Subject: Six-rotor drone for inspection, survey and carrying

Hello,

We make survey equipment and sell it through dealers to utilities, surveyors and contractors. They keep asking for an electric six-rotor drone that carries a camera and also lifts real loads. We expect to sell 200 a year.

It must lift 15 kg. Our payloads bolt on with four M5 screws on a 150 mm square. One of 200 x 160 x 60 mm must fit underneath while the drone stands on the ground; bulkier ones can be slung. The camera must see ahead and straight down. We need 32 minutes of hover without a load and 12 with 15 kg. Ready to fly without payload it may weigh 30 kg, and our landing pads take 2.7 m over the blade tips.

Crews carry it on a van shelf: 1.2 x 0.9 m, 320 mm high. They lose loose parts, so only the batteries may come off. One person sets it up with one hand tool at most, and a single forgotten fastening must not let an arm give way in flight. Batteries are changed without tools, one-handed and in gloves, so none may exceed 5.5 kg or go in the wrong way round.

It works from -10 to 40 °C and in light rain, and touches down at 0.5 m/s with full load. Dealers replace propellers, motors and speed controllers themselves with ordinary hand tools.

Dealers will sell it at about 16,000 euros, so it must leave us at no more than 9,000, electronics included.

We have mills, lathes, printers, a composites bench and an assembly room. Our regular suppliers cover castings, sheet metal, plastic and rubber moulding, extrusions, tube work, thermoforming, circuit boards, springs, gears and coating.

Regards,
Head of Products

**Design reasoning**

**What six rotors have to lift**

I budget 26.8 kg for the aircraft with its batteries. With 15 kg of payload that makes 41.8 kg, or 410 N, so each rotor carries 68 N in loaded hover. For control and gusts I want about twice that at the peak. The blades are sized for 150 N at 3,700 rpm, and the longest arm is to be proved with 300 N.

The pad allows 2.7 m over the tips. Rotors on a circle of 825 mm radius with 390 mm blades measure 2 x (825 + 390) = 2,430 mm, with 825 - 780 = 45 mm between neighbouring discs. Blades of 435 mm would use the whole pad and lengthen the arms by 90 mm, which leaves only about 20 mm on the van shelf. Blades of 330 mm need about 390/330 times the hover power, and hover drops from 32 minutes to 27.

**Energy in two hands**

Empty hover takes an estimated 3 kW. For 32 minutes that is 1,600 Wh. Two packs of 44.4 V and 22 Ah hold 1,954 Wh, so 82% is used. One pack of that energy would have 7.7 kg of cells alone, beyond the 5.5 kg limit.

Under the belly, packs would take the payload's place. They stand upright beside the body instead and lift straight out. Each slides down on two acetal keys, which run in grooves 16 mm off the pack's middle, so a pack turned round is blocked. A sprung latch holds it down. The socket's contacts float by 1 mm, so they don't carry the pack.

**Arms that lie beside the body**

Detachable arms are loose parts, so the arms fold. Six equal arms on a round hub would fold on top of each other. One pod measures 31 mm below its tube's axis and 95 above, so two stacked take about 250 of the 320 mm.

The body is therefore a Y. A cross wing in front carries two arms at each tip, and a stem carries two at its tail. The rear arms fold forward into the empty battery bays, and the middle and front arms then fold aft beside them. Stowed, it measures about 1,050 x 790 mm.

**A hinge that lift cannot open**

At 150 N the middle arm brings 150 x 0.594 = 89 N m to its hinge. With a level hinge axis the lock would carry all of that. With an upright axis, lift presses on the hinge's faces, and the locks see little more than the motor's 6 N m.

Each arm has two locks. A screw with a conical point draws the arm shut, and a sprung pin catches it by itself. If the screw is forgotten, the pin carries 6 N m / 53 mm = 113 N. The screw's 4 mm hexagon takes the one tool.

Hinge blocks and arm roots are milled from 7075. Two 5 mm dowels in each face of a block pass the moment to the plates: 150 x 0.617 = 93 N m over 52 mm is 1.8 kN, or 94 MPa of bearing pressure in 1.9 mm sheet. Plates and blocks are drilled and reamed together in a jig, which lines up the arms without tight tolerances on either.

**Metal sheet instead of carbon**

Carbon plates and tubes would be lighter, but the cost limit decides for aluminium. The frame is two 50 mm high boxes that share a main plate, the wing above it and the stem below. Plates and webs are laser-cut 6061, 1.9 mm thick, joined by tabs and adhesive. This needs no dies at 200 a year. Thick ribs, bolted through the main plate, tie wing to stem.

The front and middle arm tubes are 35 x 2 mm in 6061. At the mouth of the root's socket, 150 N gives 150 x 539 / 1,611 = 50 MPa.

**Keeping the arms off the rotors' rhythm**

The rotors turn at 34 Hz in empty hover and 62 Hz at the peak. I keep each arm's first bending mode below that band. The short rear arm is the hard one. With a 2 mm wall it would be three times as stiff and sit at about 50 Hz. It gets a 0.6 mm wall in 7075, with a liner bonded in under the pod's clamps. The estimate is then 31.5 Hz at most, and the stress at 150 N is 150 x 331 / 546 = 91 MPa.

**Motor and propeller**

Each propeller sits directly on an outrunner. Loaded hover needs about 3 N m at 2,550 rpm. The motor gives 3.8 N m continuously and 6 at its peak, which is good for about 140 N. Six rotors then lift 840 N, 2.05 times the loaded weight.

Stator and magnet ring are bought as a set. Base, cap and shaft are turned here, with two 6901 bearings. Channels under the cap make it a fan that draws air past the windings.

Blades are moulded in glass-filled nylon. Neighbouring rotors turn opposite ways, so there are two moulds, each making 1,200 blades a year. Root and neck are fluted from below to mould without voids. A 2° cone lets the blade's pull take most of the lift's moment off the neck.

Six speed controllers in the body would heat a closed shell. Each one sits beside its motor, in a finned housing under the rotor. The housing lifts off and leaves the wiring in view, and the motor's leads end in screwed lugs.

**Low gear, with a bay in the middle**

Tall legs would use up the shelf's height, so the aircraft stands on two low skids of bent 17.5 x 2 mm tube with rubber pads. The payload plate's underside is 81 mm above the ground. The front gear tubes stop under the batteries, which leaves a bay of about 225 x 185 mm.

A loaded landing at 0.5 m/s brings 0.5 x 41.8 x 0.25 = 5.2 J. Pads and frame should take about 15 J before the tubes yield.

The bought gimbal camera hangs under the nose on four dampers. At 4 x 1.2 N/mm and 0.38 kg it moves at 18 Hz, well below the rotors. Two stops catch it after 3 mm.

**Leads and rain**

Folding the front arm draws out 27 mm x 2.62 rad = 71 mm of lead. The leads lie in waves inside the tube, and a shock cord pulls them back. The rear arms' supply leads are twisted to spare the compass in the tail.

The shell is vacuum-formed ASA; an injection mould of that size would not pay at 200 a year. Rubber boots line its battery openings. The packs are sealed tubs with a gasket under the lid and a breathing membrane. The membrane can't pass the gas of a failing cell, so each tub also needs a blow-out panel, aimed away from hands; its area has to be worked out.

**Assembly and service**

The main plate comes first, then blocks, posts, ribs and webs, then the outer plates, then reaming and dowels. Finished arms slide into their roots and are bonded and pinned. Their plugs go in through a hatch in the belly, which stays reachable inside the payload plate's window. Gear, gimbal and shell follow, and propellers and batteries come last.

In service a propeller comes off with two screws. A motor comes off with four and the three screws of its lugs, after its controller's housing is lifted.

**Check against the brief**

- Payload, 15 kg: met on thrust by calculation; to be tested in flight.
- Payload screws and space: met, with four M5 on 150 mm; a 60 mm payload clears the ground by 21 mm. Bulkier ones are slung from the same threads; how they swing is to be tested in flight. The plate's own screw heads are sunk, as proud ones would leave a width of 160 mm no play. The four threads are centred under the rotors, so a load brings no pitching moment of its own. With the threads 15 mm further forward, a 200 mm body would reach 7 mm into the camera. The loaded centre of mass would then lie 15 x 15 / 41.8 = 5.4 mm further forward, which shifts the trim of the front and rear rotors by 0.8 N each. Centred, the body leaves 8 mm to a camera that sways on its dampers; whether the two can touch is to be tested in flight.
- Camera: met; it looks ahead and 90° down.
- Hover, 32 and 12 minutes: the 32 are missed with the present packs, the 12 are to be tested. The estimate at 26.8 kg is 32 empty and 16 loaded. The empty figure has no reserve: at 28 kg it would fall to 30. The packs need about 25 Ah, at 5.2 kg each: the aircraft then draws 3.4 kW at 29.1 kg, and 82% of 2,220 Wh lasts 32 minutes, with only the other 18% in hand. The present cells fill their tubs, so tubs and cradles must grow too.
- Mass, 30 kg: 26.8 kg budgeted, though the finished pieces may come to about 28, and to 29.1 with the larger packs; to be weighed. At 29.1 kg the six rotors lift 1.94 times the loaded weight.
- Blade tips, 2.7 m: met at 2.43 m.
- Van shelf: met at about 1,050 x 790 mm with the batteries out. It is then 264 mm high, or about 295 when it tips back on its skids.
- Only batteries come off: met in part. An arm's screw frees it after 3 turns, but isn't captive and comes out after 17. The strap for the folded arms is a loose extra. The screw needs a keeper that stops it once the arm is free, and the strap must be fixed to a skid.
- One person, one tool: one tool met; set-up by one person to be tested.
- One forgotten fastening: met by two separate locks on each arm.
- Batteries: no tools and no wrong way round, met. Mass is estimated at 4.7 kg, and at 5.2 for the larger packs, to be weighed; one-handed and gloved use to be tested.
- Temperature and rain: to be tested.
- Landing at 0.5 m/s: to be tested.
- Dealer repairs: met for propeller and motor, which are held by screws. For the controller it is missed: its supply leads have no plug at the pod, and must be threaded through the arm from the hatch. They must end in screwed lugs at the controller, as the motor's do, which takes a longer housing.
- 200 a year: the tooling suits it; apart from the shell's forming tool, no mould is longer than a blade's. Capacity isn't shown: the machine and assembly hours for 1,200 hinge blocks, arm roots and motors a year have to be worked out.
- Cost: not costed, so the limit of 9,000 euros isn't shown to be kept. Made pieces, bought units and labour must be priced before release. Aluminium sheet, hand folding and the formed shell save cost.

The low stance has its price. The camera clears the ground by only 19 mm, so rough grass needs a pad. A loaded landing at 1 m/s brings 21 J and would bend the gear. More than about 9° nose-up, the rear motor mounts touch first. Folded, the aircraft rests on the rear of its skids, and its arms need a strap. The rear arms have the smallest margin to the rotors' speed, and need a vibration check on the first aircraft. At 86% of empty hover's thrust the rotors turn at 31.5 Hz and would shake them, so they need narrower, softer tubes, whose stress has to be worked out.

Open points, not settled by the model that follows:

- Holding up its release: blow-out panels, rear tubes, larger packs with their cradles, costing, shop hours.
- Due before the first sale: screw keepers, fixed strap, controller lugs and housings.

design.py (build123d, millimetres) builds the pieces and their assembly, and ends with product, the parts list, where each made piece names the folder of its shop programs. Its other words: cables: drawn only; order: each copy with the way it comes from, and how far; show: about six seconds of the product at work; yearly: how many are made in a year; spec: the ratings, loads, sizes and flows of such a product; tools: tool points with their payload; balances: it walks, flies, swims or balances; tolerances: datums, sizes and fits that matter, by piece. Part 1 of 4:

FILE: design.py
"""Industrial hexacopter with a Y-shaped body, six folding arms and two upright batteries. The nose points to -x."""

import functools
import math
from bisect import bisect
from collections import namedtuple

from build123d import *


# ---------------------------------------------------------------- sizes
TAPPED = {3: 2.5, 4: 3.3, 5: 4.2, 6: 5}        # tap drills
CLEAR = {3: 3.4, 4: 4.5, 5: 5.5, 6: 6.6}       # clearance holes
TAP_ROOM = 2.5                                  # drilled beyond a blind thread
PRESS = 0.02                                    # by which a seat is smaller than the pin or ring that it holds
WAVE_WASHERS, WAVE_T = {3: (7, 1.9), 4: (9, 2.35)}, 0.5                     # outside and width of the ring; thickness
CLINCH = {3: (4.2, 6.3, 1.5), 4: (5.4, 7.9, 2)}                             # self-clinching nuts: hole, body, height
STANDOFF_D = 7.1                                # self-clinching standoffs M4

PLATE, THIN, BOX = 1.9, 0.91, 50
MAIN_TOP = 141
MAIN_Z = MAIN_TOP - PLATE
WING_Z = MAIN_TOP + BOX
KEEL_TOP = MAIN_Z - BOX
KEEL_Z = KEEL_TOP - PLATE
STEM_HALF, POST_Y, WEB_Y = 94.5, 87, 78
POST_D, POST_THREAD = 9.525, 10
# Wing and stem meet in two pairs of thick ribs, which are bolted to each other through the main plate and bonded to the webs over whole faces
RIB_T, BOND, STEM_RIB = 9.53, 0.1, (-128, -18)
RIB_Y = WEB_Y + PLATE / 2 + BOND + RIB_T / 2
TIE_X, TIE_THREAD = (-122, -68), 13             # the M5 bolts
RIB_SCREWS = {"main": (-48, -26), "keel": (-122, -106), "payload": (-68, -26)}       # x of the M4 screws through each plate into the stem's rib
RIB_WINDOWS = [(-95, 0, 40, 16, 7), (-44, 0, 38, 16, 7)]
WING_POSTS = [(-146, 185), (-70, 165)]
STERN_POST_X = 356
SPAR_X = (-137, -62)                            # the wing's webs
BULKHEAD_X = (-102, 366)
TAB, TAB_PLAY = 12, 0.15
WING_WEB, STEM_WEB, BULKHEAD, TAIL_WEB = 380, 498, 153.8, 82                      # lengths
PAYLOAD_X, PAYLOAD_SQUARE, PAYLOAD_T, PAYLOAD_SINK = 0, 150, 6.35, (8.4, 2.5)      # four M5 on a square, centred under the rotors; the plate's own screws are sunk
BOARD_X, BOARD, BOARD_T, BOARD_HOLES, BOARD_POST, BOARD_POST_D = 30, 110, 2, 100, 16, 7         # distribution board
BOARD_TOP, BOARD_CORNER = MAIN_Z - BOARD_POST, 3
PAYLOAD_WAY, PILOT_LEAD_Y, RADIO_LEAD_Y = (43, 35), 4.5, -6       # where leads leave the board, from its middle
GROMMET_AT, GROMMET_HOLES = (-120, 0), {"lead": 12, "hatch": 12, "stern": 20, "wing": 25}
# The three leads of a pod lie one above the other: diameter, height above the arm's axis, where it rises to the controller, side of its plug's pin
POD_LEADS, POD_LEADS_Z = [(4.2, -4, -114, 1), (4.2, 1.5, -122, -1), (2.5, 6.5, -130, 0)], 0.8
LANES, STERN_TURN = {"front": (-93, 10), "middle": (-84, 20)}, -58       # x of the way along the wing and y of the signal lead's way aft; where the rear leads turn into the arm's line
TWIST_PITCH, TWIST_BEND = 55, 32                # the rear arms' supply leads are twisted from the board to the hinge, and give the compass a wide berth
PLUG_Y, STERN_PLUG_Y, PLUG_PITCH = (18, 37), 20, 7.2       # XT60 outlets of the board
FEED_Y, FEED_PITCH = 44, 20                     # where the battery leads meet the board
FEED_D, SIGNAL_D = 6.5, 2.5                     # battery leads, and thin leads of several cores
HATCH, HATCH_SCREWS = (124, 114), (134, 90)
TRAY_X, TRAY, TRAY_T, TRAY_HOLES, DAMPER = 40, (104, 60), 3.04, (94, 50), 10       # flight controller's tray
OUTLET, LEAD_PLUG, PLUG_NOSE = (18, 15.6, 8), 9, 7                                 # an XT60 pair
PILOT, RADIO, RADIO_X, RADIO_HOLES = (84, 46, 24), (70, 50, 18), 225, 82
RADIO_FOOT = (90, 16, 2)                        # its ears are screwed down from above

# Arms
ROTOR_CIRCLE = 825
TUBE_D, TUBE_WALL = 34.925, 2
# Every arm's first bending mode lies under the rotors' 34 to 62 Hz. That gives the short rear arms a thin wall, in a stronger alloy, and a liner under the pod's clamps
TUBE_WALLS, LINER_D, LINER_WALL, LINER_FROM = {"front": TUBE_WALL, "middle": TUBE_WALL, "rear": 0.6}, 33.5, 1.1, -150
# bearing of the rotor, heading of the arm, hinge face to rotor, height of the axis, way of folding (1: anticlockwise), fold angle; right side
STATIONS = {"front": (150, 165, 572, MAIN_TOP + BOX / 2, -1, 150),
            "middle": (90, 81.5, 594, MAIN_TOP + BOX / 2, -1, 81.5),
            "rear": (30, 56, 386, MAIN_Z - BOX / 2, 1, 120)}

PIVOT, KNUCKLE, PIN_D = 27, 9, 8
BLOCK_LONG, BLOCK_BACK, BLOCK_SIDE, CABLE_BORE = 34, -33, 20, 20
BLOCK_SCREWS = [(-5, 12), (-29, 12), (-6, -1), (-29, -8)]
# Two pull dowels in each face locate the block, and pass the arm's moment to the plates in shear. Their holes are drilled and reamed through plate and block in one pass, in the finished frame
BLOCK_DOWELS, BLOCK_DOWEL, DOWEL_SEAT, DOWEL_DEEP = [(-17, 1), (-29, -28)], (5, 10), 4.99, 9.5
CLEVIS, CLEVIS_DEEP, CLEVIS_SIDE = 30.2, 11.5, 15
MOUTH = 2.4                                     # chamfer of the cable bores, on the side over which the leads bend
TONGUE, TONGUE_SLOT, TONGUE_LONG, TONGUE_R, TONGUE_SIDE, TONGUE_RAMP = 14, 14.1, 29, 60, -12.5, 3
ROOT_FILLET, HEEL_ANGLE, TUBE_PIN_X, DOWEL = 2.5, 60, 20, (4, 6)
SOCKET_D, SOCKET_LONG, SOCKET_BORE, SOCKET_FLOOR, LUG, LUG_STEP = 40, 55, 35.1, 4, 28, 14.5
BUSH_D, BUSH_LONG, BUSH_FLANGE = 10, 10, 15
CATCH_AT, CATCH_D, CATCH_HOLE, CATCH_BORE, CATCH_SEAT, CATCH_TIP, CATCH_TRAVEL = (-20, -22), 6, 6.3, 10, 10, 3, 4.6
# Pin, spring and knob come out as one through the frame's plate, on a small plate that two screws hold
CATCH_WAY, CATCH_PLATE, CATCH_SCREWS, CATCH_TURN, CATCH_THREAD = 10.5, (14, 8), 24, 150, 6       # the plate's widths at its middle and its ends
CLAMP_AT, CLAMP_FREE, CLAMP_OUT = (-5.5, -16), 3, 17       # turns that free the arm, and that take the screw out
DIMPLE, DIMPLE_ANGLE, DIMPLE_PILOT, DIMPLE_DRAW = 4.8, 60, 2.7, 0.2       # it lies outboard of the screw's point, which draws the arm shut
CLAMP_RING, CLAMP_RING_GAP = (6, 2.5), 2.1      # an O-ring under the shoulder keeps the screw from shaking loose
CLAMP_HEAD_D, CLAMP_HEAD_LONG = 14, 9           # the head lies close under the plate, beside the skid's saddle; fingers run it in, and a key tightens it to 1.5 N m
CORD_D, CORD_X, CORD_HOLE = 3, -80, 3.3         # a stretched shock cord draws the leads back into the tube as the arm opens; it is knotted under the controller's housing

# Pod: x outward from the motor's axis, z up from the tube's
SLEEVE_D, SLEEVE_BORE, MOUNT_END, SEAT_D, SEAT_Z, SEAT_T, RIDGE = 41, 35, 40, 64, 22, 6, 26
CLAMP_LUG, CLAMP_SCREWS, CLAMP_Z, SLIT = (-25, 20, 21, -31), (-15, 10), -25, 1.5       # lug: from, to, width, underside
MOTOR_SCREWS, SPIGOT_D, SPIGOT, DOWEL_X, DOWEL_HOLE = (22, 51), 32, 1.5, -23, 4.1
MOTOR_D, MOTOR_TOP, BASE_TOP, YOKE_WALL, CAP_RIM, CAP_T = 88.6, 61, 29.5, 1.5, 3, 3.5
SKIRT, SKIRT_IN, YOKE_PRESS = 3, 40, 0.04       # the cap's spigot, which is pressed into the yoke: length, inner radius, interference a side
YOKE_LAND, YOKE_BOND = 1, 0.05                  # its pressed land, which centres the yoke, and the bond line below that. Retaining compound on spigot and shoulder carries the torque, also in frost
# Channels under the cap make it a fan: it draws air in through the base and past the windings, and throws it out at the seam above the yoke
FANS, FAN_WIDE, FAN_FROM, FAN_ROOF = 10, 11.113, 26, 1.3
INTAKES, INTAKE_R, INTAKE_WIDE, INTAKE_ARC = (-120, -60, 0, 60, 120), 36.5, 7.938, 28
STATOR_D, STATOR_BORE, STATOR_Z, STACK, WINDING, AIR_GAP = 81, 36, 34, 20, 2.5, 0.4
SHAFT_D, BEARING_D, BEARING_W, RING_D, BEARING_Z = 12, 24, 6, 15.5, (26, 48)           # two 6901
BEARING_PRESS = 0.014                           # the aluminium seat still grips when it is 50 K warmer
SHAFT_HEAD, SHAFT_THREAD = (16, 2.5), 10        # the propeller's pilot
HUB_WIDE, HUB_BOSS, HUB_SCREWS, BLADE_PIVOT, JAW_Z, JAW_T, HUB_TOP, HUB_PLATE = 20, 23, 14, 38, 71, 4.5, 87.7, 3.04
HUB_WELL = (14, 20)
BLADE_ROOT, BOLT_D, BOLT_SEAT, BOLT_DRAW, WASHER_T = 26, 8, 2.8, 0.4, 1.6      # the locknut can draw the jaws together by BOLT_DRAW, which sets the blade's friction
BLADE_Z, BLADE_ROOT_T = (JAW_Z + JAW_T + HUB_TOP) / 2, HUB_TOP - JAW_Z - JAW_T - 2 * WASHER_T
BLADE_BUSH = (10, 8)                            # lines the root's eye; it is shorter than the root
# Blade, by radius: y of the leading and the trailing edge, z of both, thickness, camber. Pitch and camber are those that give 150 N at 3700 rpm
# At that speed a blade pulls 1750 N. It rises outward by BLADE_CONE, so that the pull takes most of the lift's moment off the neck
BLADE_CONE = 2
BLADE_NECK = [(54, 12, -12, 0, 0, 8.6, 0), (67, 14, -16, 0.4, -1.8, 8.4, 0.6), (79, 17, -25, 2.2, -7.4, 6.8, 1.9), (90, 21, -36, 4, -14, 4.2, 3.2)]
BLADE = [BLADE_NECK[-1], (140, 22, -35, 4, -13.2, 4.2, 3.3), (200, 23, -28, 3.8, -10, 4, 2.9), (260, 24, -19, 3.5, -6.6, 3.5, 2.4), (320, 25, -10, 3, -4.2, 2.9, 2),
         (375, 25, -2, 2.5, -2.6, 2.2, 1.5)]
# Root and neck are fluted from below, so that they mould without voids
BLADE_PAD, BLADE_SKIN, FLUTE_FOOT, FLUTE_FROM, FLUTE_TO = 21, 3.2, -11, 7.4, 51
FLUTES = [((1.7, 4.5), (1.7, 6.4)), ((8.1, 10.7), (9.8, 15.4))]       # y of both sides of a flute, along the root and at its end
BLADE_TIP = [BLADE[-1], (383, 22, -1, 2, -2.3, 2.1, 1.3), (390, 16, 0, 1.1, -1.9, 2, 0.9)]
ESC_FROM, ESC_NOSE, ESC_TO, ESC_WIDE, ESC_Z, ESC_TOP, ESC_CEILING, ESC_WALL = -143, -60, -47, 34, 9, 45, 36, 3
FIN_END, FIN_DEEP, FIN_PITCH, FIN_GAP, ESC_GROOVE = -101, 6, 5.2, 3.2, (-77, 4.8)
# The speed controller lies on two rubber cushions, which press it into heat-conducting paste under the housing. The housing lifts off and leaves all the wiring in view
ESC, ESC_X, CUSHION_X, CUSHION, CUSHION_SQUEEZE = (58, 26, 13), -110, (-107, -88), (24, 14, 8), 0.7       # cushion: width, z of its feet, thickness
# The stator's leads end in ring lugs, which are screwed to three terminals on the controller and sealed with silicone. The outer two are turned toward the motor
TERMINAL_X, TERMINAL_PITCH, TERMINAL_BLOCK, BARRIER, LUG_TURN = -75, 8.5, (10, 6), (1, 4), 18       # block: length, height; barrier: thickness, height
RING_LUG, LUG_BARREL = (6, 0.8), (4.4, 5, 11)   # ring: diameter, thickness; barrel: diameter, from, to
STRAP_X, STRAP_T, STRAP_SCREWS, EAR, EAR_T = (-122, -84), 7.94, 44, 9, 9
WIRE_SLOT, PHASE_Z, PHASE_WAY, PHASE_D, PHASE_Y = (-136, -94, 9), 26, 12.7, 3.4, (-3.9, 0, 3.9)
ESC_NOSE_X, ESC_NOSE_SCREWS = -55, 15           # two screws in the housing's nose
LEAD_GUIDE, LEAD_GUIDE_THREAD = (8, 24, 14), 6  # they hold a fork that drops over the phase leads, and keeps them off the housing's edge and the motor's bell
LAMP_D, LAMP_LONG, LAMP_EYE, LAMP_RIBS, LAMP_BOARD, LAMP_BOARD_T, LAMP_SEAT = 40, 14, 16, 8, 27.4, 1.6, 3

# Battery: y outward from its middle, z up from its underside
PACK_X, PACK_Y, PACK_LONG, PACK_THICK, RAIL_LONG, BEAD = 51, 133, 168, 68, 200, 9
PACK_ROWS, CORNER_SCREWS, LID, LID_WALL, NOSE = (19, 71, 129, 181), (159, 57), 20, 2.5, (50, 27, 64)      # nose: half widths at root and tip, reach
# Floor, rails, sides and nose plate are bedded in sealant and make a tight tub. A closed-cell gasket lies between nose plate and lid, which squeezes it down to its four stops
GASKET_T, GASKET_GAP, LID_STOP, CELL_WINDOW = 2, 1.4, 6.4, (136, 56)
RAIL_TOP = PLATE + RAIL_LONG
LID_Z = RAIL_TOP + PLATE + GASKET_GAP
NOSE_SCREWS, NOSE_BOSS = [(25, -50), (-25, -50)], 7.6       # draw the nose of the plate up to the lid
BREATHER_AT, BREATHER_HOLE, BREATHER = (0, -38), 3, (7, 0.3)       # a membrane in the shelter of the nose lets the sealed case breathe
HANDLE_Y, HANDLE, HANDLE_SCREWS, HANDLE_CAP = -1, (150, 16, 2), 126, (24, 22)       # the strap lies over the centre of mass
# The strap is moulded over a spring strip, whose slots slide on a sleeve under each cap, so that it rises to take the fingers
HANDLE_CORE, HANDLE_SLIDE, HANDLE_SLEEVE, HANDLE_SLEEVE_LONG = (148, 13, 0.38), 4, (6.35, 1), 2.4
KEYPAD_Y, KEYPAD = -21, (62, 22, 1)
# The plug's flange lies on the gasket, and the lid bears on its top. The socket's contacts float by PLUG_FLOAT, so that they carry none of the battery's weight
PLUG_AT, PLUG, PLUG_FLANGE, PLUG_OUT, PLUG_DEEP = -52, (36, 12, 34.5), (40, 16, 2.5), 17, 11
RECEPTACLE, RECEPTACLE_DEEP, PLUG_FLOAT, DRAIN = (50, 20, 24), 12.4, 1, 3
CELLS, CELL_PAD, BMS = (148, 62, 198), (146, 196, 2), (100, 52, 12)       # twelve pouch cells, the foam into which they swell, and their management board
LATCH_WIDE, LATCH_PIN, LATCH_PIN_HOLE, LATCH_PIVOT, LATCH_SPRING_Z, LATCH_POCKET, LATCH_OPEN = 36, 45, 2.98, (-72.3, 13), 4.5, 6.5, 10.8
LATCH_CLEAR = 8.2                               # the turn at which the hook is 0.4 clear of its catch
# y, z above the lid's underside: finger lip, hook with its ramp, heel. The hook lies under the pivot, so that a pull on the battery doesn't open it
LATCH = [(-58, 20), (-47, 29.5, 1), (-49, 31.5, 1), (-59, 23, 3), (-76, 23, 3), (-76, 8, 1), (-74, 5, 1), (-74, -1, 1), (-71, -4, 1), (-71, -12), (-74.6, -12), (-74.6, -13),
         (-71, -18), (-69, -18, 0.8), (-68.2, -12), (-68.2, -3, 1), (-66.3, 0), (-66.3, 8.5, 1), (-68, 10, 1), (-68, 20, 1)]
CRADLE_POSTS, CRADLE_ROWS, CRADLE_POST = 120, (108, 120), (9.525, 15.875)
CRADLE_Y = POST_Y + CRADLE_POST[1] / 2
CRADLE_RAIL, CRADLE_LIP, CRADLE_TONGUE, GUIDE, BEND_R, PACK_PLAY, FOOT_T = 194, 18, 56, (28, 52, 158), 2, 0.5, 3
# A key on each guide runs in a groove of the battery's end. The keys hold it upright, lead it past the tray's lip, and, being off its middle, stop one that is turned round
GROOVE_Y, GROOVE, GROOVE_PLAY, LIP_PLAY = -16, (12, 5), 0.25, 1.5
GUIDE_KEY_Z, GUIDE_KEY_LONG, GUIDE_NOSE, GUIDE_RAMP, GUIDE_SCREWS, GUIDE_SINK = 56, 120, 16, 3.5, (12, 92), (6.35, 2.8)
CATCH_LIP_Y, CATCH_WINDOW, PAD_SQUARE = 61.5, (38, 8), (120, 44)
SHELF_POST_Y, SHELF_POST_D = 66.5, 7.938        # ties the latch's catch to the main plate

# Landing gear
GEAR_D, GEAR_WALL, GEAR_R = 17.462, 2, 35
PAD_D, PAD_BORE, PAD_LONG, PAD_X = 23.8, 17.5, 22, (-88, 186)
# A pad is thin on top and has a thick flat sole, which gives 5 in a hard landing and still keeps the tees off the ground
SKID_Z, PAD_SOLE, SKID_END = 18, 18, 252
CROSS_X, CROSS_Z, CROSS_HALF, CROSS_SCREW_Y = (-31, 133), 29, 180, 131
STRUT_END = 104                                 # the front tubes end under the batteries, and leave the payload's bay open to the ground
CROSS_SLEEVE, CROSS_SLEEVE_HOLE = (6.35, 1), 6.4        # keeps the screw from crushing the tube
BRACE_X, BRACE_HALF = 220, 108
TEE_D, TEE_HALF, TEE_LONG, TEE_SCREWS, TEE_EAR, TEE_STOP, CLAMP_GAP = 22.4, 20.5, 52, (32, 16), 3.5, 10, 0.5
SADDLE, SADDLE_SCREWS = (32, 17, 10.5), 24
FOOT_AT, FOOT_BOLT, FOOT_D, FOOT_FLANGE, FOOT_CUP, FOOT_LONG = (-17, 23.3), (-17, 39.4), 41, 3, 22.5, 28
PACK_Z = CROSS_Z + GEAR_D / 2 + PLATE + FOOT_T
SHELF_Z = PACK_Z + LID_Z - PLUG_OUT + PLUG_DEEP - RECEPTACLE[2]        # top of the flange that carries the battery's socket

# Gimbal and what stands on the shell
GIMBAL_X, BALL_Z, BALL_D, GIMBAL_BOX, GIMBAL_HOLES = -138, 49, 60, (56, 40, 41), (40, 44)
# Two flanged stops pass freely through the main plate. In a hard landing their rubber washers catch the gimbal after STOP_TRAVEL, and they hold it if a damper tears
STOP_OFFSET, STOP_D, STOP_FLANGE, STOP_HOLE, STOP_TRAVEL, STOP_BUFFER, STOP_THREAD = (13, -14), 5, (12, 1.6), 8.5, 3, 2, 8
WING_AERIAL, DECK_AERIAL, BUTTON_AT, PUCK_X, PUCK = (-149, 251, 215), (273, 74), (-77, 37, 251), 476, (50, 17)
AERIALS, AERIAL_STUD, BUTTON_DEEP = {"Wing antenna": (13, 14), "Deck antenna": (6, 26)}, 9, 14      # antennas: diameter, height

# Shell
SHELL_WALL, SPAN = 2, 312
SKIRT_Z = 126                                   # the skins run on below the rim, where the formed sheet is trimmed
# Wing, by y: x of the front rim; x, z of the shoulder; z of the crown; x, z of the rear shoulder; x of the rear rim
WING = [(0, -188, -150, 196, 205, -56, 202, -38), (40, -185, -150, 200, 207, -56, 203, -38), (90, -179, -151, 204, 208, -56, 203, -38),
        (135, -178, -157, 204, 208, -56, 203, -38), (185, -184, -165, 205, 209, -60, 203, -40), (235, -194, -174, 206, 212, -68, 202, -46),
        (280, -200, -178, 203, 210, -78, 201, -52), (320, -202, -176, 195, 200, -88, 195, -58)]
# Raised panel at the wing's root, by y: x, z of its front edge; x, z of its rear edge
HAUNCH = [(0, -138, 202, -62, 232), (50, -143, 208, -60, 230), (90, -142, 213, -58, 224), (130, -134, 216, -58, 218), (175, -122, 217, -64, 215),
          (215, -102, 216, -72, 213), (240, -96, 206, -76, 203)]
# Canopy, by x: half width at the rim; half width and z at the shoulder; z of the ridge
CANOPY = [(-176, 66, 34, 152, 160), (-150, 68, 40, 193, 205), (-122, 72, 52, 221, 232), (-80, 80, 69, 235, 249), (-30, 94, 74, 241, 260), (40, 94, 72, 243, 262),
          (130, 94, 66, 240, 255), (200, 86, 60, 225, 237), (280, 72, 52, 203, 210), (340, 66, 49, 185, 190), (372, 62, 46, 171, 176)]
# Gusset in the corner behind the wing, by z: x and y of its face's middle, and its width. A formed sheet doesn't go into a sharp corner
GUSSET = [(SKIRT_Z - 2, -35, 97, 30), (184, -42, 89.5, 20), (214, -49.5, 81.5, 8)]
# Tail cover, in the same way as the canopy
TAIL = [(345, 64, 56, 172, 183), (380, 59, 52, 178, 182), (430, 48, 41, 167, 171), (470, 41, 35, 157, 161), (500, 36, 30, 149, 153), (520, 31, 26, 135, 138)]
DECK, DECK_Z = [(150, 76), (250, 114), (384, 114)], 185       # half of the rear deck's plan, and its top
RIB_AT, RIB = (35, 42), (90, 18, 264)           # the bars beside the battery latches
TAIL_SCREW, DENT, DENT_DRAFT = (452, 52), (13, 17), 12
# x and y of a screw in the wing, and the standoff on which its recess stands. The recesses are shallow, so that the formed sheet stays thick
STANDOFFS = {"Root standoff": (-75, 112, 20), "Tip standoff": (-77, 218, 14)}
BAY, BAY_Y, BAY_R = 64, 52.5, 9                 # the cut for a battery's socket
# A rubber boot lines that cut: a basin under the socket, which grips the leads and sheds rain outboard over its apron
BOOT_WALL, BOOT_GRIP, BOOT_POST_HOLE, BOOT_Z, BOOT_FRONT, BOOT_APRON = 2.4, 0.1, 7.5, 201.5, 93.5, 80
BOOT_RIM = [(BAY_Y - BOOT_GRIP, 255), (60, 253), (70, 246), (73, 241.5), (80, 234), (BOOT_FRONT, BOOT_Z + 1)]       # y, z
# Cut from the formed shell, right side: room for the front and the middle arm to fold, the slot in the tip
SHELL_CUTS = [[(-176, 232, 10), (-180, 340), (-240, 340), (-240, 258)], [(-63, 218, 10), (-10, 218), (-10, 340), (-81, 340)],
              [(-166, 282, 6.4), (-153, 282, 6.4), (-153, 340), (-166, 340)],
              [(PACK_X - BAY / 2, BAY_Y, BAY_R), (PACK_X + BAY / 2, BAY_Y, BAY_R), (PACK_X + BAY / 2, 120), (PACK_X - BAY / 2, 120)]]
VENT = (-89, 268, 7, 16)

Arm = namedtuple("Arm", "name kind side pod hinge hand fold spin")
UP = (Align.CENTER, Align.CENTER, Align.MIN)
DOWN = (Align.CENTER, Align.CENTER, Align.MAX)
BLADES = {1: "Anticlockwise blade", -1: "Clockwise blade"}
SIDES = {"right": 1, "left": -1}
FLIP = Rot(180, 0, 0)


# ---------------------------------------------------------------- layout
def polar(radius, angle):
    return radius * math.cos(math.radians(angle)), radius * math.sin(math.radians(angle))


def arm_at(kind, word):
    bearing, heading, length, z, hand, fold = STATIONS[kind]
    side = SIDES[word]
    pod = Pos(*polar(ROTOR_CIRCLE, side * bearing), z) * Rot(0, 0, side * heading)
    return Arm(f"{kind} {word}", kind, side, pod, pod * Pos(-length, 0, 0), side * hand, fold, -side if kind == "middle" else side)


# Neighbouring rotors turn opposite ways (spin 1: anticlockwise from above), so three propellers are of each hand
ARMS = [arm_at(kind, word) for kind in STATIONS for word in SIDES]
FRONT, MIDDLE, REAR = ARMS[::2]
WING_ARMS, REAR_ARMS = ARMS[:4], ARMS[4:]


def spot(place, x=0, y=0, z=0):
    return tuple((place * Pos(x, y, z)).position)


def heading(place, x=0, y=0, z=0):
    return tuple(Vector(spot(place, x, y, z)) - place.position)


def at_hinge(arm, x, y, z=0):
    """A place at an arm's hinge: x along the arm, y toward the pivot, z up."""
    return arm.hinge * Pos(x, arm.hand * y, z)


def plan_at(arm, x, y, *radius):
    return (*spot(at_hinge(arm, x, y))[:2], *radius)


def fitted(arm):
    """Block and root are symmetric, and are turned over for the other way of folding."""
    return arm.hinge if arm.hand > 0 else arm.hinge * FLIP


def paired(points):
    return [(p[0], side * p[1], *p[2:]) for p in points for side in (1, -1)]


def grid(x, y, long, wide):
    return [(x + i * long / 2, y + j * wide / 2) for i in (1, -1) for j in (1, -1)]


def on(points, z, turn=Location()):
    return [Pos(*p[:2], z) * turn for p in points]


def hinge_holes(arms):
    return [plan_at(arm, *hole) for arm in arms for hole in BLOCK_SCREWS]


def lock_holes(arms):
    return [(plan_at(arm, *at), d) for arm in arms for at, d in ((CATCH_AT, CATCH_WAY), (CLAMP_AT, CLEAR[6]), *sized(CATCH_SCREWS_AT, CLEAR[3]))]


def rib_holes(xs):
    return paired([(x, RIB_Y) for x in xs])


def dowel_holes(arms):
    return [plan_at(arm, *hole) for arm in arms for hole in BLOCK_DOWELS]


CATCH_SCREWS_AT = [spot(Pos(*CATCH_AT) * Rot(0, 0, CATCH_TURN), way * CATCH_SCREWS / 2)[:2] for way in (1, -1)]
TIES = rib_holes(TIE_X)
CRADLE_AT = paired([(PACK_X + way * CRADLE_POSTS / 2, POST_Y) for way in (-1, 1)])
SADDLE_AT = paired([(BRACE_X + way * SADDLE_SCREWS / 2, POST_Y) for way in (-1, 1)])
STERN_AT = paired([(STERN_POST_X, POST_Y)])
UPPER_POSTS = paired(WING_POSTS)
LOWER_POSTS = SADDLE_AT + STERN_AT
BOARD_AT = grid(BOARD_X, 0, BOARD_HOLES, BOARD_HOLES)
TRAY_AT = grid(TRAY_X, 0, *TRAY_HOLES)
GIMBAL_AT = grid(GIMBAL_X, 0, *GIMBAL_HOLES)
STOP_AT = [(GIMBAL_X + way * STOP_OFFSET[0], way * STOP_OFFSET[1]) for way in (1, -1)]
HATCH_AT = grid(BOARD_X, 0, *HATCH_SCREWS)
RADIO_AT = [(RADIO_X + way * RADIO_HOLES / 2, 0) for way in (-1, 1)]
PAYLOAD_AT = grid(PAYLOAD_X, 0, PAYLOAD_SQUARE, PAYLOAD_SQUARE)
PAYLOAD_SCREWS = rib_holes(RIB_SCREWS["payload"]) + CRADLE_AT
SKID_X, SKID_Y = plan_at(FRONT, *FOOT_AT)
FOOT_HOLES = [(x - FOOT_AT[0], y - FOOT_AT[1]) for x, y in (*BLOCK_SCREWS[:2], FOOT_BOLT)]
FOOT_BOLTS = paired([plan_at(FRONT, *FOOT_BOLT)])
SHELF_POST_AT = paired([(PACK_X, SHELF_POST_Y)])
FEED_HOLES = grid(PACK_X, 0, FEED_PITCH, 2 * FEED_Y)
WING_WAY_X, STERN_WAY_Y = sum(x for x, _ in LANES.values()) / 2, plan_at(REAR, STERN_TURN, 0)[1]
LEAD_Z = BOARD_TOP - BOARD_T - 4                # of the thin leads that leave the board
SADDLE_Z = KEEL_Z - SADDLE[2]
PACKS = [Pos(PACK_X, side * PACK_Y, PACK_Z) * Rot(0, 0, 90 - 90 * side) for side in SIDES.values()]

# Webs stand on tabs between two plates: length, tabs along it, and the middle and heading of each copy
WEBS = {"Wing web": (WING_WEB, (-170, -110, -40, 40, 110, 170), [(x, 0, 90) for x in SPAR_X]),
        "Stem web": (STEM_WEB, (-220, -150, -75, 0, 75, 150, 220), [(121, side * WEB_Y, 0) for side in (1, -1)]),
        "Bulkhead": (BULKHEAD, (-60, 60), [(x, 0, 90) for x in BULKHEAD_X]),
        "Tail web": (TAIL_WEB, (-16, 16), [(412, 69, -8), (412, -69, 8), (524, 0, 90)])}
UPPER_WEBS, LOWER_WEBS = ("Wing web",), ("Stem web", "Bulkhead", "Tail web")


def web_places(name):
    return [Pos(x, y, (MAIN_TOP if name in UPPER_WEBS else KEEL_TOP) + BOX / 2) * Rot(0, 0, turn) * Rot(90, 0, 0) * Pos(0, 0, -PLATE / 2) for x, y, turn in WEBS[name][2]]


def rib_places(foot):
    """A rib's x is the aircraft's, and its y points up from the middle of its box."""
    return [Pos(0, side * RIB_Y + RIB_T / 2, foot + BOX / 2) * Rot(90, 0, 0) for side in (1, -1)]


def skid_path(side):
    arm = REAR if side > 0 else ARMS[-1]
    leg = lambda y: (*plan_at(arm, FOOT_AT[0], y), SADDLE_Z)
    return [(SKID_X, side * SKID_Y, MAIN_Z - FOOT_FLANGE), (SKID_X, side * SKID_Y, SKID_Z), (SKID_END, side * SKID_Y, SKID_Z), leg(45), leg(0)]


def rise(half, z):
    """The slope of a tube that climbs from the skid to z at y = half."""
    return math.degrees(math.atan2(z - SKID_Z, SKID_Y - half))


def bridge_path(half, z):
    y, lift = polar(TEE_STOP, rise(half, z))
    return [(0, y - SKID_Y, SKID_Z + lift), (0, -half, z), (0, half, z), (0, SKID_Y - y, SKID_Z + lift)]


TEES = [Pos(x, side * SKID_Y, SKID_Z) * Rot(0, 0, 90 + 90 * side) * Rot(slope, 0, 0)
        for x, slope in [*((x, rise(CROSS_HALF, CROSS_Z)) for x in CROSS_X), (BRACE_X, rise(BRACE_HALF, SADDLE_Z))] for side in (1, -1)]
SADDLES = [Pos(BRACE_X, side * POST_Y, SADDLE_Z) for side in (1, -1)] + [at_hinge(arm, FOOT_AT[0], BLOCK_SCREWS[0][1], -BOX / 2 - PLATE - SADDLE[2]) for arm in REAR_ARMS]


# ---------------------------------------------------------------- shapes that several pieces use
def outline(corners):
    """A flat face through corners (x, y) or (x, y, radius)."""
    area = sum(a[0] * b[1] - a[1] * b[0] for a, b in zip(corners, corners[1:] + corners[:1]))
    face = Face(Wire.make_polygon([c[:2] for c in (corners if area > 0 else corners[::-1])]))
    for x, y, radius in (c for c in corners if len(c) > 2):
        face = face.fillet_2d(radius, [face.vertices().sort_by_distance((x, y, 0))[0]])
    return face if face.normal_at().Z > 0 else -face


def mirrored(half):
    return half + [(c[0], -c[1], *c[2:]) for c in half[::-1] if c[1]]


def oblong(x, y, long, wide, radius):
    return outline([(x + i * long / 2, y + j * wide / 2, radius) for i, j in ((1, 1), (-1, 1), (-1, -1), (1, -1))])


def disc(x, y, d):
    return Pos(x, y) * Face(Wire.make_circle(d / 2))


def turned(profile):
    """A solid of revolution about z from corners (radius, z)."""
    with BuildPart() as part:
        with BuildSketch(Plane.XZ):
            add(outline(profile))
        revolve(axis=Axis.Z)
    return part.part


def blind(d, depth):
    """A hole down from z = 0 that ends in a drill's point."""
    return turned([(0, 0), (d / 2, 0), (d / 2, -depth), (0, -depth - 0.3 * d)])


def blind_thread(d, depth):
    return blind(d, depth).fuse(blind(TAPPED[d], depth + TAP_ROOM))


def flat(face, thickness, holes=(), windows=()):
    """A plate on z = 0 with round holes ((x, y), d) and windows."""
    with BuildPart() as part:
        with BuildSketch():
            add(face)
            if holes or windows:
                add([disc(*at, d) for at, d in holes] + list(windows), mode=Mode.SUBTRACT)
        extrude(amount=thickness)
    return part.part


def sized(points, d):
    return [(p, d) for p in points]


def bent_tube(path):
    with BuildPart() as part:
        with BuildLine():
            FilletPolyline(*path, radius=GEAR_R)
        with BuildSketch(Plane(path[0], z_dir=Vector(path[1]) - Vector(path[0]))):
            Circle(GEAR_D / 2)
            Circle(GEAR_D / 2 - GEAR_WALL, mode=Mode.SUBTRACT)
        sweep()
    return part.part


def pad(plan, foot, top, angle, edge, wall=0):
    """A drafted block from z = foot to top with a round top edge; with a wall, the room under its skin."""
    with BuildPart() as part:
        with BuildSketch(Plane.XY.offset(foot)):
            add(plan)
            if wall:
                offset(amount=-wall)
        extrude(amount=top - wall - foot)
        draft(part.faces().sort_by(Axis.Z)[1:-1], Plane.XY.offset(foot), angle)
        fillet(part.edges().group_by(Axis.Z)[-1], edge - wall)
    return part.part


def dent(plan, floor, wall):
    """A drafted recess that stands on z = floor; with a wall, what its skin takes up."""
    with BuildPart() as part:
        with BuildSketch(Plane.XY.offset(floor - wall)):
            add(plan)
            if wall:
                offset(amount=wall * math.tan(math.radians(45 - DENT_DRAFT / 2)))
        extrude(amount=20, taper=-DENT_DRAFT)
        fillet(part.edges().group_by(Axis.Z)[0], 1.5 + wall)
    return part.part


# ---------------------------------------------------------------- shell
def between(rows, at):
    """The row at that station, on curves that pass through the given rows and don't overshoot them."""
    k = min(max(bisect([r[0] for r in rows], at) - 1, 0), len(rows) - 2)
    rate = lambda i: [(b - a) / (rows[i + 1][0] - rows[i][0]) for a, b in zip(rows[i], rows[i + 1])]
    slope = lambda i: [2 * p * q / (p + q) if p * q > 0 else 0 for p, q in zip(rate(max(i - 1, 0)), rate(min(i, len(rows) - 2)))]
    h = rows[k + 1][0] - rows[k][0]
    t = (at - rows[k][0]) / h
    return [(1 + 2 * t) * (1 - t) ** 2 * a + t * (1 - t) ** 2 * h * p + t * t * (3 - 2 * t) * b + t * t * (t - 1) * h * q
            for a, b, p, q in zip(rows[k], rows[k + 1], slope(k), slope(k + 1))]


def both_sides(rows):
    return [(-r[0], *r[1:]) for r in rows[:0:-1]] + rows


def wing_line(y):
    _, front, shoulder, high, crown, back, low, rear = between(both_sides(WING), y)
    return [(x, y, z) for x, z in [(front - 2, SKIRT_Z), (front, 156), (front + 4, 172), (shoulder - 9, 184), (shoulder - 5, high - 3), (shoulder + 5, high + 2),
                                   (shoulder + 30, crown), (back - 25, crown + 1), (back - 2, low + 3), (rear - 7, low - 10), (rear - 2, 166), (rear, SKIRT_Z)]]


def haunch_line(y):
    _, front, high, back, low = between(both_sides(HAUNCH), y)
    return [(x, y, z) for x, z in [(front - 15, 174), (front - 13, high - 17), (front - 3, high - 2), (0.8 * front + 0.2 * back, 0.75 * high + 0.25 * low + 1),
                                   (0.25 * front + 0.75 * back, 0.2 * high + 0.8 * low + 1), (back + 6, low), (back + 13, low - 16), (back + 14, 174)]]


def hood_line(rows, x):
    _, rim, shoulder, high, ridge = between(rows, x)
    half = [(rim + 1, SKIRT_Z), (rim - 0.2 * (rim - shoulder), (SKIRT_Z + high) / 2), (rim - 0.55 * (rim - shoulder), max(high - 12, (SKIRT_Z + 3 * high) / 4)),
            (shoulder, high), (shoulder - 9, high + 0.45 * (ridge - high)), (shoulder / 3, ridge)]
    return [(x, y, z) for y, z in half] + [(x, -y, z) for y, z in half[::-1]]


def skin(line, along, first, last, count, foot, wall):
    """A solid lofted along an axis through sections whose tops are splines with the control points line(station); with a wall, the room under that skin."""
    def top(station):
        points = line(station)
        spans = len(points) - 3
        curve = Edge.make_bspline(points, [0] * 3 + [k / spans for k in range(spans + 1)] + [1] * 3, 3).geom_adaptor()
        return lambda t: Vector(curve.Value(min(max(t, 0), 1)))

    sections = []
    for k in range(count):
        station = first + (last - first) * k / (count - 1)
        here, ahead, points = top(station), top(station + 0.1), []
        for t in (j / 28 for j in range(29)):
            inward = along.direction.cross((here(t + 0.001) - here(t - 0.001)).normalized())
            lean = (ahead(t) - here(t)).dot(inward) / 0.1
            points.append(here(t) + inward * wall * math.hypot(1, lean))
        feet = [Vector(p.X, p.Y, foot - wall) for p in (points[-1], points[0])]
        sections.append(Wire([Edge.make_spline(points, parameters=list(range(29))), *Wire.make_polygon([points[-1], *feet, points[0]], close=False).edges()]))
    return Solid.make_loft(sections)


def gusset(side, wall):
    """A wedge whose face looks aft and outward."""
    return Solid.make_loft([Wire.make_polygon([spot(Pos(x, side * y, z) * Rot(0, 0, side * 45), -wall - deep, across) for deep, across in ((0, -wide / 2), (0, wide / 2), (wide / 2, 0))])
                            for z, x, y, wide in GUSSET])


RECESSES = paired([(x, y, WING_Z + long + SHELL_WALL) for x, y, long in STANDOFFS.values()])
SHELL_SCREWS = [p[:2] for p in RECESSES]


def hull(wall):
    """The body's outer shape; with a wall, the room under the shell, which is also the forming tool."""
    with BuildPart() as part:
        add(skin(wing_line, Axis.Y, -320, 320, 25, SKIRT_Z - 6, wall))
        add(skin(haunch_line, Axis.Y, -HAUNCH[-1][0], HAUNCH[-1][0], 25, 166, wall))
        add(skin(functools.partial(hood_line, CANOPY), Axis.X, CANOPY[0][0], CANOPY[-1][0], 41, SKIRT_Z - 8, wall))
        add([gusset(side, wall) for side in (1, -1)])
        add(skin(functools.partial(hood_line, TAIL), Axis.X, TAIL[0][0], TAIL[-1][0], 15, SKIRT_Z - 10, wall))
        add([pad(outline(mirrored([(*c, 14) for c in DECK])), SKIRT_Z - 4 - wall, DECK_Z, 4, 7, wall),
             *[pad(disc(x, y, 38), top - 13, top, 20, 4, wall) for x, y, top in paired([WING_AERIAL])],
             *[pad(disc(x, y, 28), top - 24, top, 10, 3, wall) for x, y, top in paired([BUTTON_AT])]])
        add([pad(oblong(x, y, *RIB[:2], 8), RIB[2] - 20, RIB[2], 8, 4, wall) for x, y in paired([RIB_AT])])
        fillet(part.edges(Select.NEW), 2 + wall)
        add(pad(oblong(TAIL_SCREW[0], 0, 26, 2 * TAIL_SCREW[1] + 24, 9), SKIRT_Z, MAIN_TOP + SHELL_WALL, 10, 4, wall))
        add([dent(oblong(x, y, *DENT, 3), floor, wall) for x, y, floor in RECESSES], mode=Mode.SUBTRACT)
        fillet(part.edges(Select.NEW), 3.5 - wall)
    return part.part


def shell_cuts():
    return [outline([(c[0], side * c[1], *c[2:]) for c in cut]) for cut in SHELL_CUTS for side in (1, -1)]


def shell_windows():
    return [disc(PUCK_X, 0, PUCK[0] + 2)] + [oblong(VENT[0], side * VENT[1], *VENT[2:], 3.4) for side in (1, -1)]


def shell_holes():
    """Place, z of the outer face and size of each drilled hole."""
    return ([((x, y), floor, 5) for x, y, floor in RECESSES] + [(p, MAIN_TOP + SHELL_WALL, 5) for p in paired([TAIL_SCREW])]
            + [((x, y), z, 6.5) for x, y, z in paired([WING_AERIAL, (*DECK_AERIAL, DECK_Z)])] + [((x, y), z, 10) for x, y, z in paired([BUTTON_AT])])


def make_top_shell():
    with BuildPart() as part:
        add(hull(0))
        add(hull(SHELL_WALL), mode=Mode.SUBTRACT)
        with BuildSketch(Plane.XY.offset(MAIN_TOP + 0.1)):
            Rectangle(1200, 2 * SPAN)
        extrude(amount=150, mode=Mode.INTERSECT)
        with BuildSketch(Plane.XY.offset(SKIRT_Z)):
            add(shell_cuts() + shell_windows() + [disc(*at, d) for at, _, d in shell_holes()])
        extrude(amount=150, mode=Mode.SUBTRACT)
    return part.part


def make_bay_boot():
    """The right boot, with x = 0 at the battery's middle."""
    half, under, back = BAY / 2 + BOOT_GRIP, BOOT_Z - BOOT_WALL, BAY_Y - BOOT_GRIP
    plan = lambda inset: oblong(0, back + BAY, 2 * (half - inset), 2 * (BAY - inset), BAY_R + BOOT_GRIP - inset)
    with BuildPart() as part:
        with BuildSketch(Plane.YZ):
            add(outline([*BOOT_RIM, (BOOT_FRONT, MAIN_TOP), (BOOT_APRON, MAIN_TOP), (BOOT_APRON, under), (back, under)]))
        extrude(amount=half, both=True)
        with BuildSketch(Plane.XY.offset(MAIN_TOP)):
            add(plan(0))
        extrude(amount=BOOT_Z, mode=Mode.INTERSECT)
        with BuildSketch(Plane.XY.offset(BOOT_Z)):
            add(plan(BOOT_WALL))
        extrude(amount=BAY, mode=Mode.SUBTRACT)
        with BuildSketch(Plane.XY.offset(under)):
            Rectangle(2 * (half - BOOT_WALL), 2 * (BOOT_FRONT - BOOT_WALL))
        extrude(amount=MAIN_TOP - under, mode=Mode.SUBTRACT)
        with BuildSketch(Plane.XY.offset(under)):
            add([disc(x, PACK_Y + PLUG_AT, d) for x, d in ((-FEED_PITCH / 2, FEED_D), (0, SIGNAL_D), (FEED_PITCH / 2, FEED_D))] + [disc(0, SHELF_POST_Y, BOOT_POST_HOLE)])
        extrude(amount=BOOT_WALL, mode=Mode.SUBTRACT)
    return part.part


# ---------------------------------------------------------------- frame, mostly hidden
def tab_slots(names):
    return [Pos(x, y) * Rot(0, 0, turn) * Pos(tab, 0) * Face.make_rect(TAB + 2 * TAB_PLAY, PLATE + 2 * TAB_PLAY)
            for name in names for x, y, turn in WEBS[name][2] for tab in WEBS[name][1]]


def make_main_plate():
    nose = [(-187, 45, 150), (-179, 115, 200), (-186, 190, 200), (-197, 241, 5), (-178, 256, 10), (-168, 309, 10), (-84, 309, 10), (-72, 258, 10), (-44, 240, 10), (-37, 190, 60)]
    stem = [(-37, STEM_HALF, 3), (190, STEM_HALF, 20), (250, 114, 20), (384, 114, 14), (384, 76, 6)]
    tail = [plan_at(REAR, -BLOCK_LONG - 6, BLOCK_SIDE + 1, 4), plan_at(REAR, KNUCKLE, BLOCK_SIDE + 1, 3), plan_at(REAR, KNUCKLE, BLOCK_BACK - 1, 3)]
    holes = (sized(hinge_holes(ARMS) + UPPER_POSTS + LOWER_POSTS + CRADLE_AT + FOOT_BOLTS + rib_holes(RIB_SCREWS["main"]), CLEAR[4]) + lock_holes(WING_ARMS)
             + sized(TIES, CLEAR[5]) + sized(dowel_holes(ARMS), DOWEL_SEAT) + sized([GROMMET_AT, *FEED_HOLES], GROMMET_HOLES["lead"])
             + sized(BOARD_AT + TRAY_AT + GIMBAL_AT + SHELF_POST_AT, CLEAR[3]) + sized(paired([TAIL_SCREW]), CLINCH[4][0]) + sized(RADIO_AT, CLINCH[3][0]) + sized(STOP_AT, STOP_HOLE))
    cable_ways = [oblong(WING_WAY_X, 0, 20, 96, 6), oblong(118, 0, 24, 44, 6)]
    lightening = [oblong(156, 0, 36, 110, 12), oblong(318, 0, 72, 120, 12), oblong(RADIO_X, 47, 80, 30, 10), oblong(RADIO_X, -47, 80, 30, 10), oblong(410, 0, 50, 60, 12)]
    return flat(outline(mirrored([(-192, 0, 200)] + nose + stem + tail)), PLATE, holes, cable_ways + lightening + tab_slots(WEBS))


def make_wing_plate():
    half = [(-143, 100, 60), (-156, 180, 60), plan_at(FRONT, 0, BLOCK_BACK + 4, 5), plan_at(FRONT, 0, BLOCK_SIDE, 3), plan_at(FRONT, -BLOCK_LONG, BLOCK_SIDE, 4),
            plan_at(MIDDLE, 0, BLOCK_BACK + 8, 5), plan_at(MIDDLE, 0, BLOCK_SIDE, 3), plan_at(MIDDLE, -BLOCK_LONG - 4, BLOCK_SIDE + 5, 4), (-58, 192, 4)]
    holes = sized(hinge_holes(WING_ARMS) + UPPER_POSTS, CLEAR[4]) + sized(TIES, CLEAR[5]) + sized(dowel_holes(WING_ARMS), DOWEL_SEAT) + sized(SHELL_SCREWS, STANDOFF_D)
    return flat(outline(mirrored(half)), PLATE, holes, [oblong(-100, 0, 64, 140, 12)] + tab_slots(UPPER_WEBS))


def make_keel_plate():
    half = [(BULKHEAD_X[0] - PLATE / 2, 40, 8), (-130, 56, 8), (-130, STEM_HALF, 6), (370, STEM_HALF, 20), (390, 80, 20), plan_at(REAR, -BLOCK_LONG - 6, BLOCK_SIDE + 5, 6),
            plan_at(REAR, -KNUCKLE, PIVOT + KNUCKLE, 9), plan_at(REAR, KNUCKLE, PIVOT + KNUCKLE, 9), plan_at(REAR, KNUCKLE, BLOCK_BACK - 1, 3)]
    holes = (sized(hinge_holes(REAR_ARMS) + LOWER_POSTS + PAYLOAD_SCREWS + rib_holes(RIB_SCREWS["keel"]), CLEAR[4]) + lock_holes(REAR_ARMS)
             + sized(dowel_holes(REAR_ARMS), DOWEL_SEAT) + sized(HATCH_AT, CLINCH[3][0]))
    return flat(outline(mirrored(half)), PLATE, holes, [oblong(BOARD_X, 0, *HATCH, 8)] + tab_slots(LOWER_WEBS))


def web(name, windows=()):
    length, tabs, _ = WEBS[name]
    with BuildSketch() as sketch:
        Rectangle(length, BOX)
        with Locations(*[(x, 0) for x in tabs]):
            Rectangle(TAB, BOX + 2 * (PLATE - 0.2))
    return flat(sketch.face(), PLATE, windows=windows)


def make_wing_web():
    return web("Wing web", [oblong(0, 0, 56, 44, 6)])


def wing_rib_blank():
    return flat(Pos(sum(SPAR_X) / 2, 0) * Face.make_rect(SPAR_X[1] - SPAR_X[0] - PLATE - 2 * BOND, BOX), RIB_T, [((WING_WAY_X, POD_LEADS_Z), GROMMET_HOLES["wing"])])


def make_wing_rib():
    with BuildPart() as part:
        add(wing_rib_blank())
        with Locations(*[Pos(x, 0, RIB_T / 2) * Rot(90, 0, 0) for x in TIE_X]):
            Cylinder(CLEAR[5] / 2, BOX, mode=Mode.SUBTRACT)
    return part.part


# Tapped holes of the stem's rib: x, edge (1: the upper), thread, its length
RIB_THREADS = [(x, 1, 5, TIE_THREAD) for x in TIE_X] + [(x, 1 if plate == "main" else -1, 4, POST_THREAD) for plate, xs in RIB_SCREWS.items() for x in xs]


def stem_rib_blank():
    return flat(Pos(sum(STEM_RIB) / 2, 0) * Face.make_rect(STEM_RIB[1] - STEM_RIB[0], BOX), RIB_T, windows=[oblong(*window) for window in RIB_WINDOWS])

def make_stem_rib():
    with BuildPart() as part:
        add(stem_rib_blank())
        for x, edge, d, depth in RIB_THREADS:
            with Locations(Pos(x, edge * BOX / 2, RIB_T / 2) * Rot(-90 * edge, 0, 0)):
                add(blind_thread(d, depth), mode=Mode.SUBTRACT)
    return part.part


def make_stem_web():
    return web("Stem web")


def make_bulkhead():
    return web("Bulkhead", [disc(0, LEAD_Z - KEEL_TOP - BOX / 2, GROMMET_HOLES["lead"]), *[disc(side * STERN_WAY_Y, POD_LEADS_Z, GROMMET_HOLES["stern"]) for side in (1, -1)]])


def make_tail_web():
    return web("Tail web")


def make_frame_post():
    with BuildPart() as part:
        Cylinder(POST_D / 2, BOX, align=UP)
        with Locations(Pos(0, 0, BOX), FLIP):
            add(blind_thread(4, POST_THREAD), mode=Mode.SUBTRACT)
    return part.part


def make_cradle_post():
    with BuildPart() as part:
        Box(*CRADLE_POST, BOX, align=UP)
        with Locations(Pos(0, 0, BOX), FLIP):
            add(blind_thread(4, POST_THREAD), mode=Mode.SUBTRACT)
        with Locations(*[Pos(0, 0, z - KEEL_TOP) * Rot(90, 0, 0) for z in CRADLE_ROWS]):
            Cylinder(1.5, 2 * CRADLE_POST[1], mode=Mode.SUBTRACT)
    return part.part


def make_board_post():
    with BuildPart() as part:
        Cylinder(BOARD_POST_D / 2, BOARD_POST, align=UP)
        Hole(1.5)
    return part.part


def make_hatch_cover():
    return flat(oblong(0, 0, HATCH_SCREWS[0] + 10, HATCH[1] + 10, 8), THIN, sized(grid(0, 0, *HATCH_SCREWS), CLEAR[3]) + [(PAYLOAD_WAY, GROMMET_HOLES["hatch"])])


def make_payload_plate():
    # Mates with a payload: four M5 on a 150 square. The bay under it is 225 x 185 x 70; a bulkier load is slung from these threads, and lies beside the aircraft on the ground
    rim = outline(mirrored([(-98, STEM_HALF, 6), (121, STEM_HALF, 6)]))
    with BuildPart() as part:
        add(flat(rim, PAYLOAD_T, sized(PAYLOAD_SCREWS, CLEAR[4]) + sized(PAYLOAD_AT, 5), [oblong(14, 0, 188, 130, 12)]))
        with Locations(*PAYLOAD_SCREWS):
            Cylinder(PAYLOAD_SINK[0] / 2, PAYLOAD_SINK[1], align=UP, mode=Mode.SUBTRACT)
    return part.part


def make_controller_tray():
    return flat(oblong(0, 0, *TRAY, 5), TRAY_T, sized(grid(0, 0, *TRAY_HOLES), 3))


STOP_LONG = DAMPER + PLATE + STOP_TRAVEL + STOP_BUFFER
GIMBAL_STOP = [(CLEAR[3] / 2, 0), (STOP_D / 2, 0), (STOP_D / 2, STOP_LONG), (STOP_FLANGE[0] / 2, STOP_LONG), (STOP_FLANGE[0] / 2, STOP_LONG + STOP_FLANGE[1]), (CLEAR[3] / 2, STOP_LONG + STOP_FLANGE[1])]


def make_gimbal_stop():
    return turned(GIMBAL_STOP)


# The board hangs upside down, so its y is the aircraft's -y
OUTLET_AT = [(way, side * y) for way, y in ((-1, PLUG_Y[0]), (-1, PLUG_Y[1]), (1, STERN_PLUG_Y)) for side in (1, -1)]
OUTLET_PINS = [(way * (BOARD / 2 - 15.5), -y + pin * way * PLUG_PITCH / 2) for way, y in OUTLET_AT for pin in (-1, 1)]
FEED_AT = [(PACK_X - BOARD_X + way * FEED_PITCH / 2, side * FEED_Y) for side, way in ((-1, 1), (-1, -1), (1, -1), (1, 1))]
PAYLOAD_PINS = [(PAYLOAD_WAY[0] + way * 2.5, -PAYLOAD_WAY[1]) for way in (1, -1)]


def make_distribution_board():
    holes = sized(grid(0, 0, BOARD_HOLES, BOARD_HOLES), 3.2) + sized(FEED_AT, 4.4) + sized(OUTLET_PINS + PAYLOAD_PINS, 2.7)
    return flat(oblong(0, 0, BOARD, BOARD, BOARD_CORNER), BOARD_T, holes)


# ---------------------------------------------------------------- fold joint
def block_plan():
    with BuildSketch() as sketch:
        add(outline([(0, BLOCK_BACK, 3), (0, PIVOT), (-KNUCKLE, PIVOT), (-KNUCKLE, BLOCK_SIDE, CLEVIS_DEEP - KNUCKLE), (-BLOCK_LONG, BLOCK_SIDE, 4), (-BLOCK_LONG, BLOCK_BACK, 6)]))
        with Locations((0, PIVOT)):
            Circle(KNUCKLE)
        fillet(sketch.vertices().sort_by_distance((0, PIVOT - KNUCKLE, 0))[0], 4.2)
    return sketch.face()


def clevis_plan(side=CLEVIS_SIDE):
    end = PIVOT + 2 * KNUCKLE
    return oblong((side + end) / 2, 0, end - side, CLEVIS, 4.2)


def mouth(way):
    """The chamfer of a cable bore that goes from the hinge face along way * x. It runs out on the tongue's side."""
    return Pos(0, MOUTH / 2) * Rot(0, 90 * way, 0) * turned([(0, 0), ((CABLE_BORE + MOUTH) / 2 - 0.05, 0), ((CABLE_BORE - MOUTH) / 2 - 0.1, MOUTH + 0.05), (0, MOUTH + 0.05)])


def make_hinge_block():
    with BuildPart() as part:
        with BuildSketch():
            add(block_plan())
        extrude(amount=BOX / 2, both=True)
        # clevis for the root's lug, slot for its tongue, bore for the cables
        with BuildSketch(Plane.YZ.offset(-CLEVIS_DEEP)):
            add(clevis_plan())
        extrude(amount=CLEVIS_DEEP + KNUCKLE, mode=Mode.SUBTRACT)
        with BuildSketch(Plane.YZ):
            add(clevis_plan(CABLE_BORE / 2))
        extrude(amount=KNUCKLE, mode=Mode.SUBTRACT)
        with BuildSketch(Plane.YZ):
            Rectangle(-2 * BLOCK_BACK, TONGUE_SLOT, align=(Align.MAX, Align.CENTER))
        extrude(amount=-TONGUE_LONG - 1, mode=Mode.SUBTRACT)
        Cylinder(CABLE_BORE / 2, 4 * BLOCK_LONG, rotation=(0, 90, 0), mode=Mode.SUBTRACT)
        add(mouth(-1), mode=Mode.SUBTRACT)
        for at, d in (((0, PIVOT), PIN_D - PRESS), (CATCH_AT, CATCH_D), (CLAMP_AT, 6)):
            with Locations(at):
                Cylinder(d / 2, BOX, mode=Mode.SUBTRACT)
        for face in (Pos(0, 0, BOX / 2), Pos(0, 0, -BOX / 2) * FLIP):
            over = lambda x, y: Pos(x, y) * face
            with Locations(over(*CATCH_AT)):
                Cylinder(CATCH_BORE / 2, BOX / 2 - CATCH_SEAT, align=DOWN, mode=Mode.SUBTRACT)
            with Locations(over(0, PIVOT)):
                Cone(PIN_D / 2 - 0.1, PIN_D / 2 + 0.4, 0.5, align=DOWN, mode=Mode.SUBTRACT)
            with Locations(*[over(*hole) for hole in BLOCK_SCREWS]):
                add(blind_thread(4, POST_THREAD), mode=Mode.SUBTRACT)
            with Locations(*[over(*hole) for hole in BLOCK_DOWELS]):
                add(blind(DOWEL_SEAT, DOWEL_DEEP), mode=Mode.SUBTRACT)
            with Locations(*[over(*hole) for hole in CATCH_SCREWS_AT]):
                add(blind_thread(3, CATCH_THREAD), mode=Mode.SUBTRACT)
    return part.part


HEEL_FLANK = PIVOT - BLOCK_SIDE
HEEL_LONG = (KNUCKLE + polar(HEEL_FLANK, HEEL_ANGLE)[0]) / polar(1, HEEL_ANGLE)[1]
DIMPLE_AT, DIMPLE_SLOPE = (CLAMP_AT[0] + DIMPLE_DRAW, CLAMP_AT[1]), 1 / math.tan(math.radians(DIMPLE_ANGLE / 2))


def lug_plan(fold):
    """The root's lug, with the heel that meets the block's side when the arm is folded."""
    folded = Pos(0, PIVOT) * Rot(0, 0, -fold)
    with BuildSketch() as sketch:
        add(outline([(KNUCKLE, LUG_STEP), (KNUCKLE, PIVOT), (-KNUCKLE, PIVOT), (-KNUCKLE, PIVOT - KNUCKLE, 5), (0, PIVOT - KNUCKLE, ROOT_FILLET), (0, LUG_STEP)]))
        add(disc(0, PIVOT, 2 * KNUCKLE))
        add(folded * outline([(0, 0), (0, -HEEL_FLANK), (-HEEL_LONG, -HEEL_FLANK, 0.5), polar(KNUCKLE, 90 + HEEL_ANGLE)]))
        fillet(sketch.vertices().sort_by_distance(spot(folded, -math.sqrt(KNUCKLE ** 2 - HEEL_FLANK ** 2), -HEEL_FLANK))[0], ROOT_FILLET)
    return sketch.face()


def arm_root(kind):
    lug = lug_plan(STATIONS[kind][5])
    with BuildPart() as part:
        # flange, socket, lug and tongue
        with BuildSketch(Plane.YZ):
            add(outline([(LUG_STEP, SOCKET_D / 2), (-16, SOCKET_D / 2, 10), (BLOCK_BACK, TONGUE / 2 + 3, 3), (BLOCK_BACK, -TONGUE / 2 - 3, 3), (-16, -SOCKET_D / 2, 10), (LUG_STEP, -SOCKET_D / 2)]))
        extrude(amount=KNUCKLE)
        Cylinder(SOCKET_D / 2, SOCKET_LONG, rotation=(0, 90, 0), align=UP)
        with BuildSketch():
            add(lug)
        extrude(amount=LUG / 2, both=True)
        with BuildSketch():
            add(disc(0, PIVOT, 2 * TONGUE_R))
            add(outline([(1, 0), (0, 0), (0, TONGUE_SIDE, ROOT_FILLET), (-TONGUE_LONG, TONGUE_SIDE), (-TONGUE_LONG, 2 * BLOCK_BACK), (0, 2 * BLOCK_BACK), (0, BLOCK_BACK), (1, BLOCK_BACK)]),
                mode=Mode.INTERSECT)
        extrude(amount=TONGUE / 2, both=True)
        chamfer(part.faces().sort_by(Axis.X)[0].edges().filter_by(Axis.Y), TONGUE_RAMP)       # lead-in for the catch
        with Locations(Rot(0, 90, 0)):
            add(turned([(0, 0), (CABLE_BORE / 2, 0), (CABLE_BORE / 2, SOCKET_FLOOR), (SOCKET_BORE / 2, SOCKET_FLOOR), (SOCKET_BORE / 2, SOCKET_LONG - 0.6),
                        (SOCKET_BORE / 2 + 0.6, SOCKET_LONG), (0, SOCKET_LONG)]), mode=Mode.SUBTRACT)
        add(mouth(1), mode=Mode.SUBTRACT)
        for at, d in (((0, PIVOT), BUSH_D - PRESS), (CATCH_AT, CATCH_HOLE), (DIMPLE_AT, DIMPLE_PILOT), ((TUBE_PIN_X, 0), DOWEL[0] - PRESS)):
            with Locations(at):
                Cylinder(d / 2, BOX, mode=Mode.SUBTRACT)
        with Locations(Pos(*DIMPLE_AT, TONGUE / 2), Pos(*DIMPLE_AT, -TONGUE / 2) * FLIP):
            Cone(0, DIMPLE / 2, DIMPLE / 2 * DIMPLE_SLOPE, align=DOWN, mode=Mode.SUBTRACT)
    return part.part


def make_front_root():
    return arm_root("front")


def make_middle_root():
    return arm_root("middle")
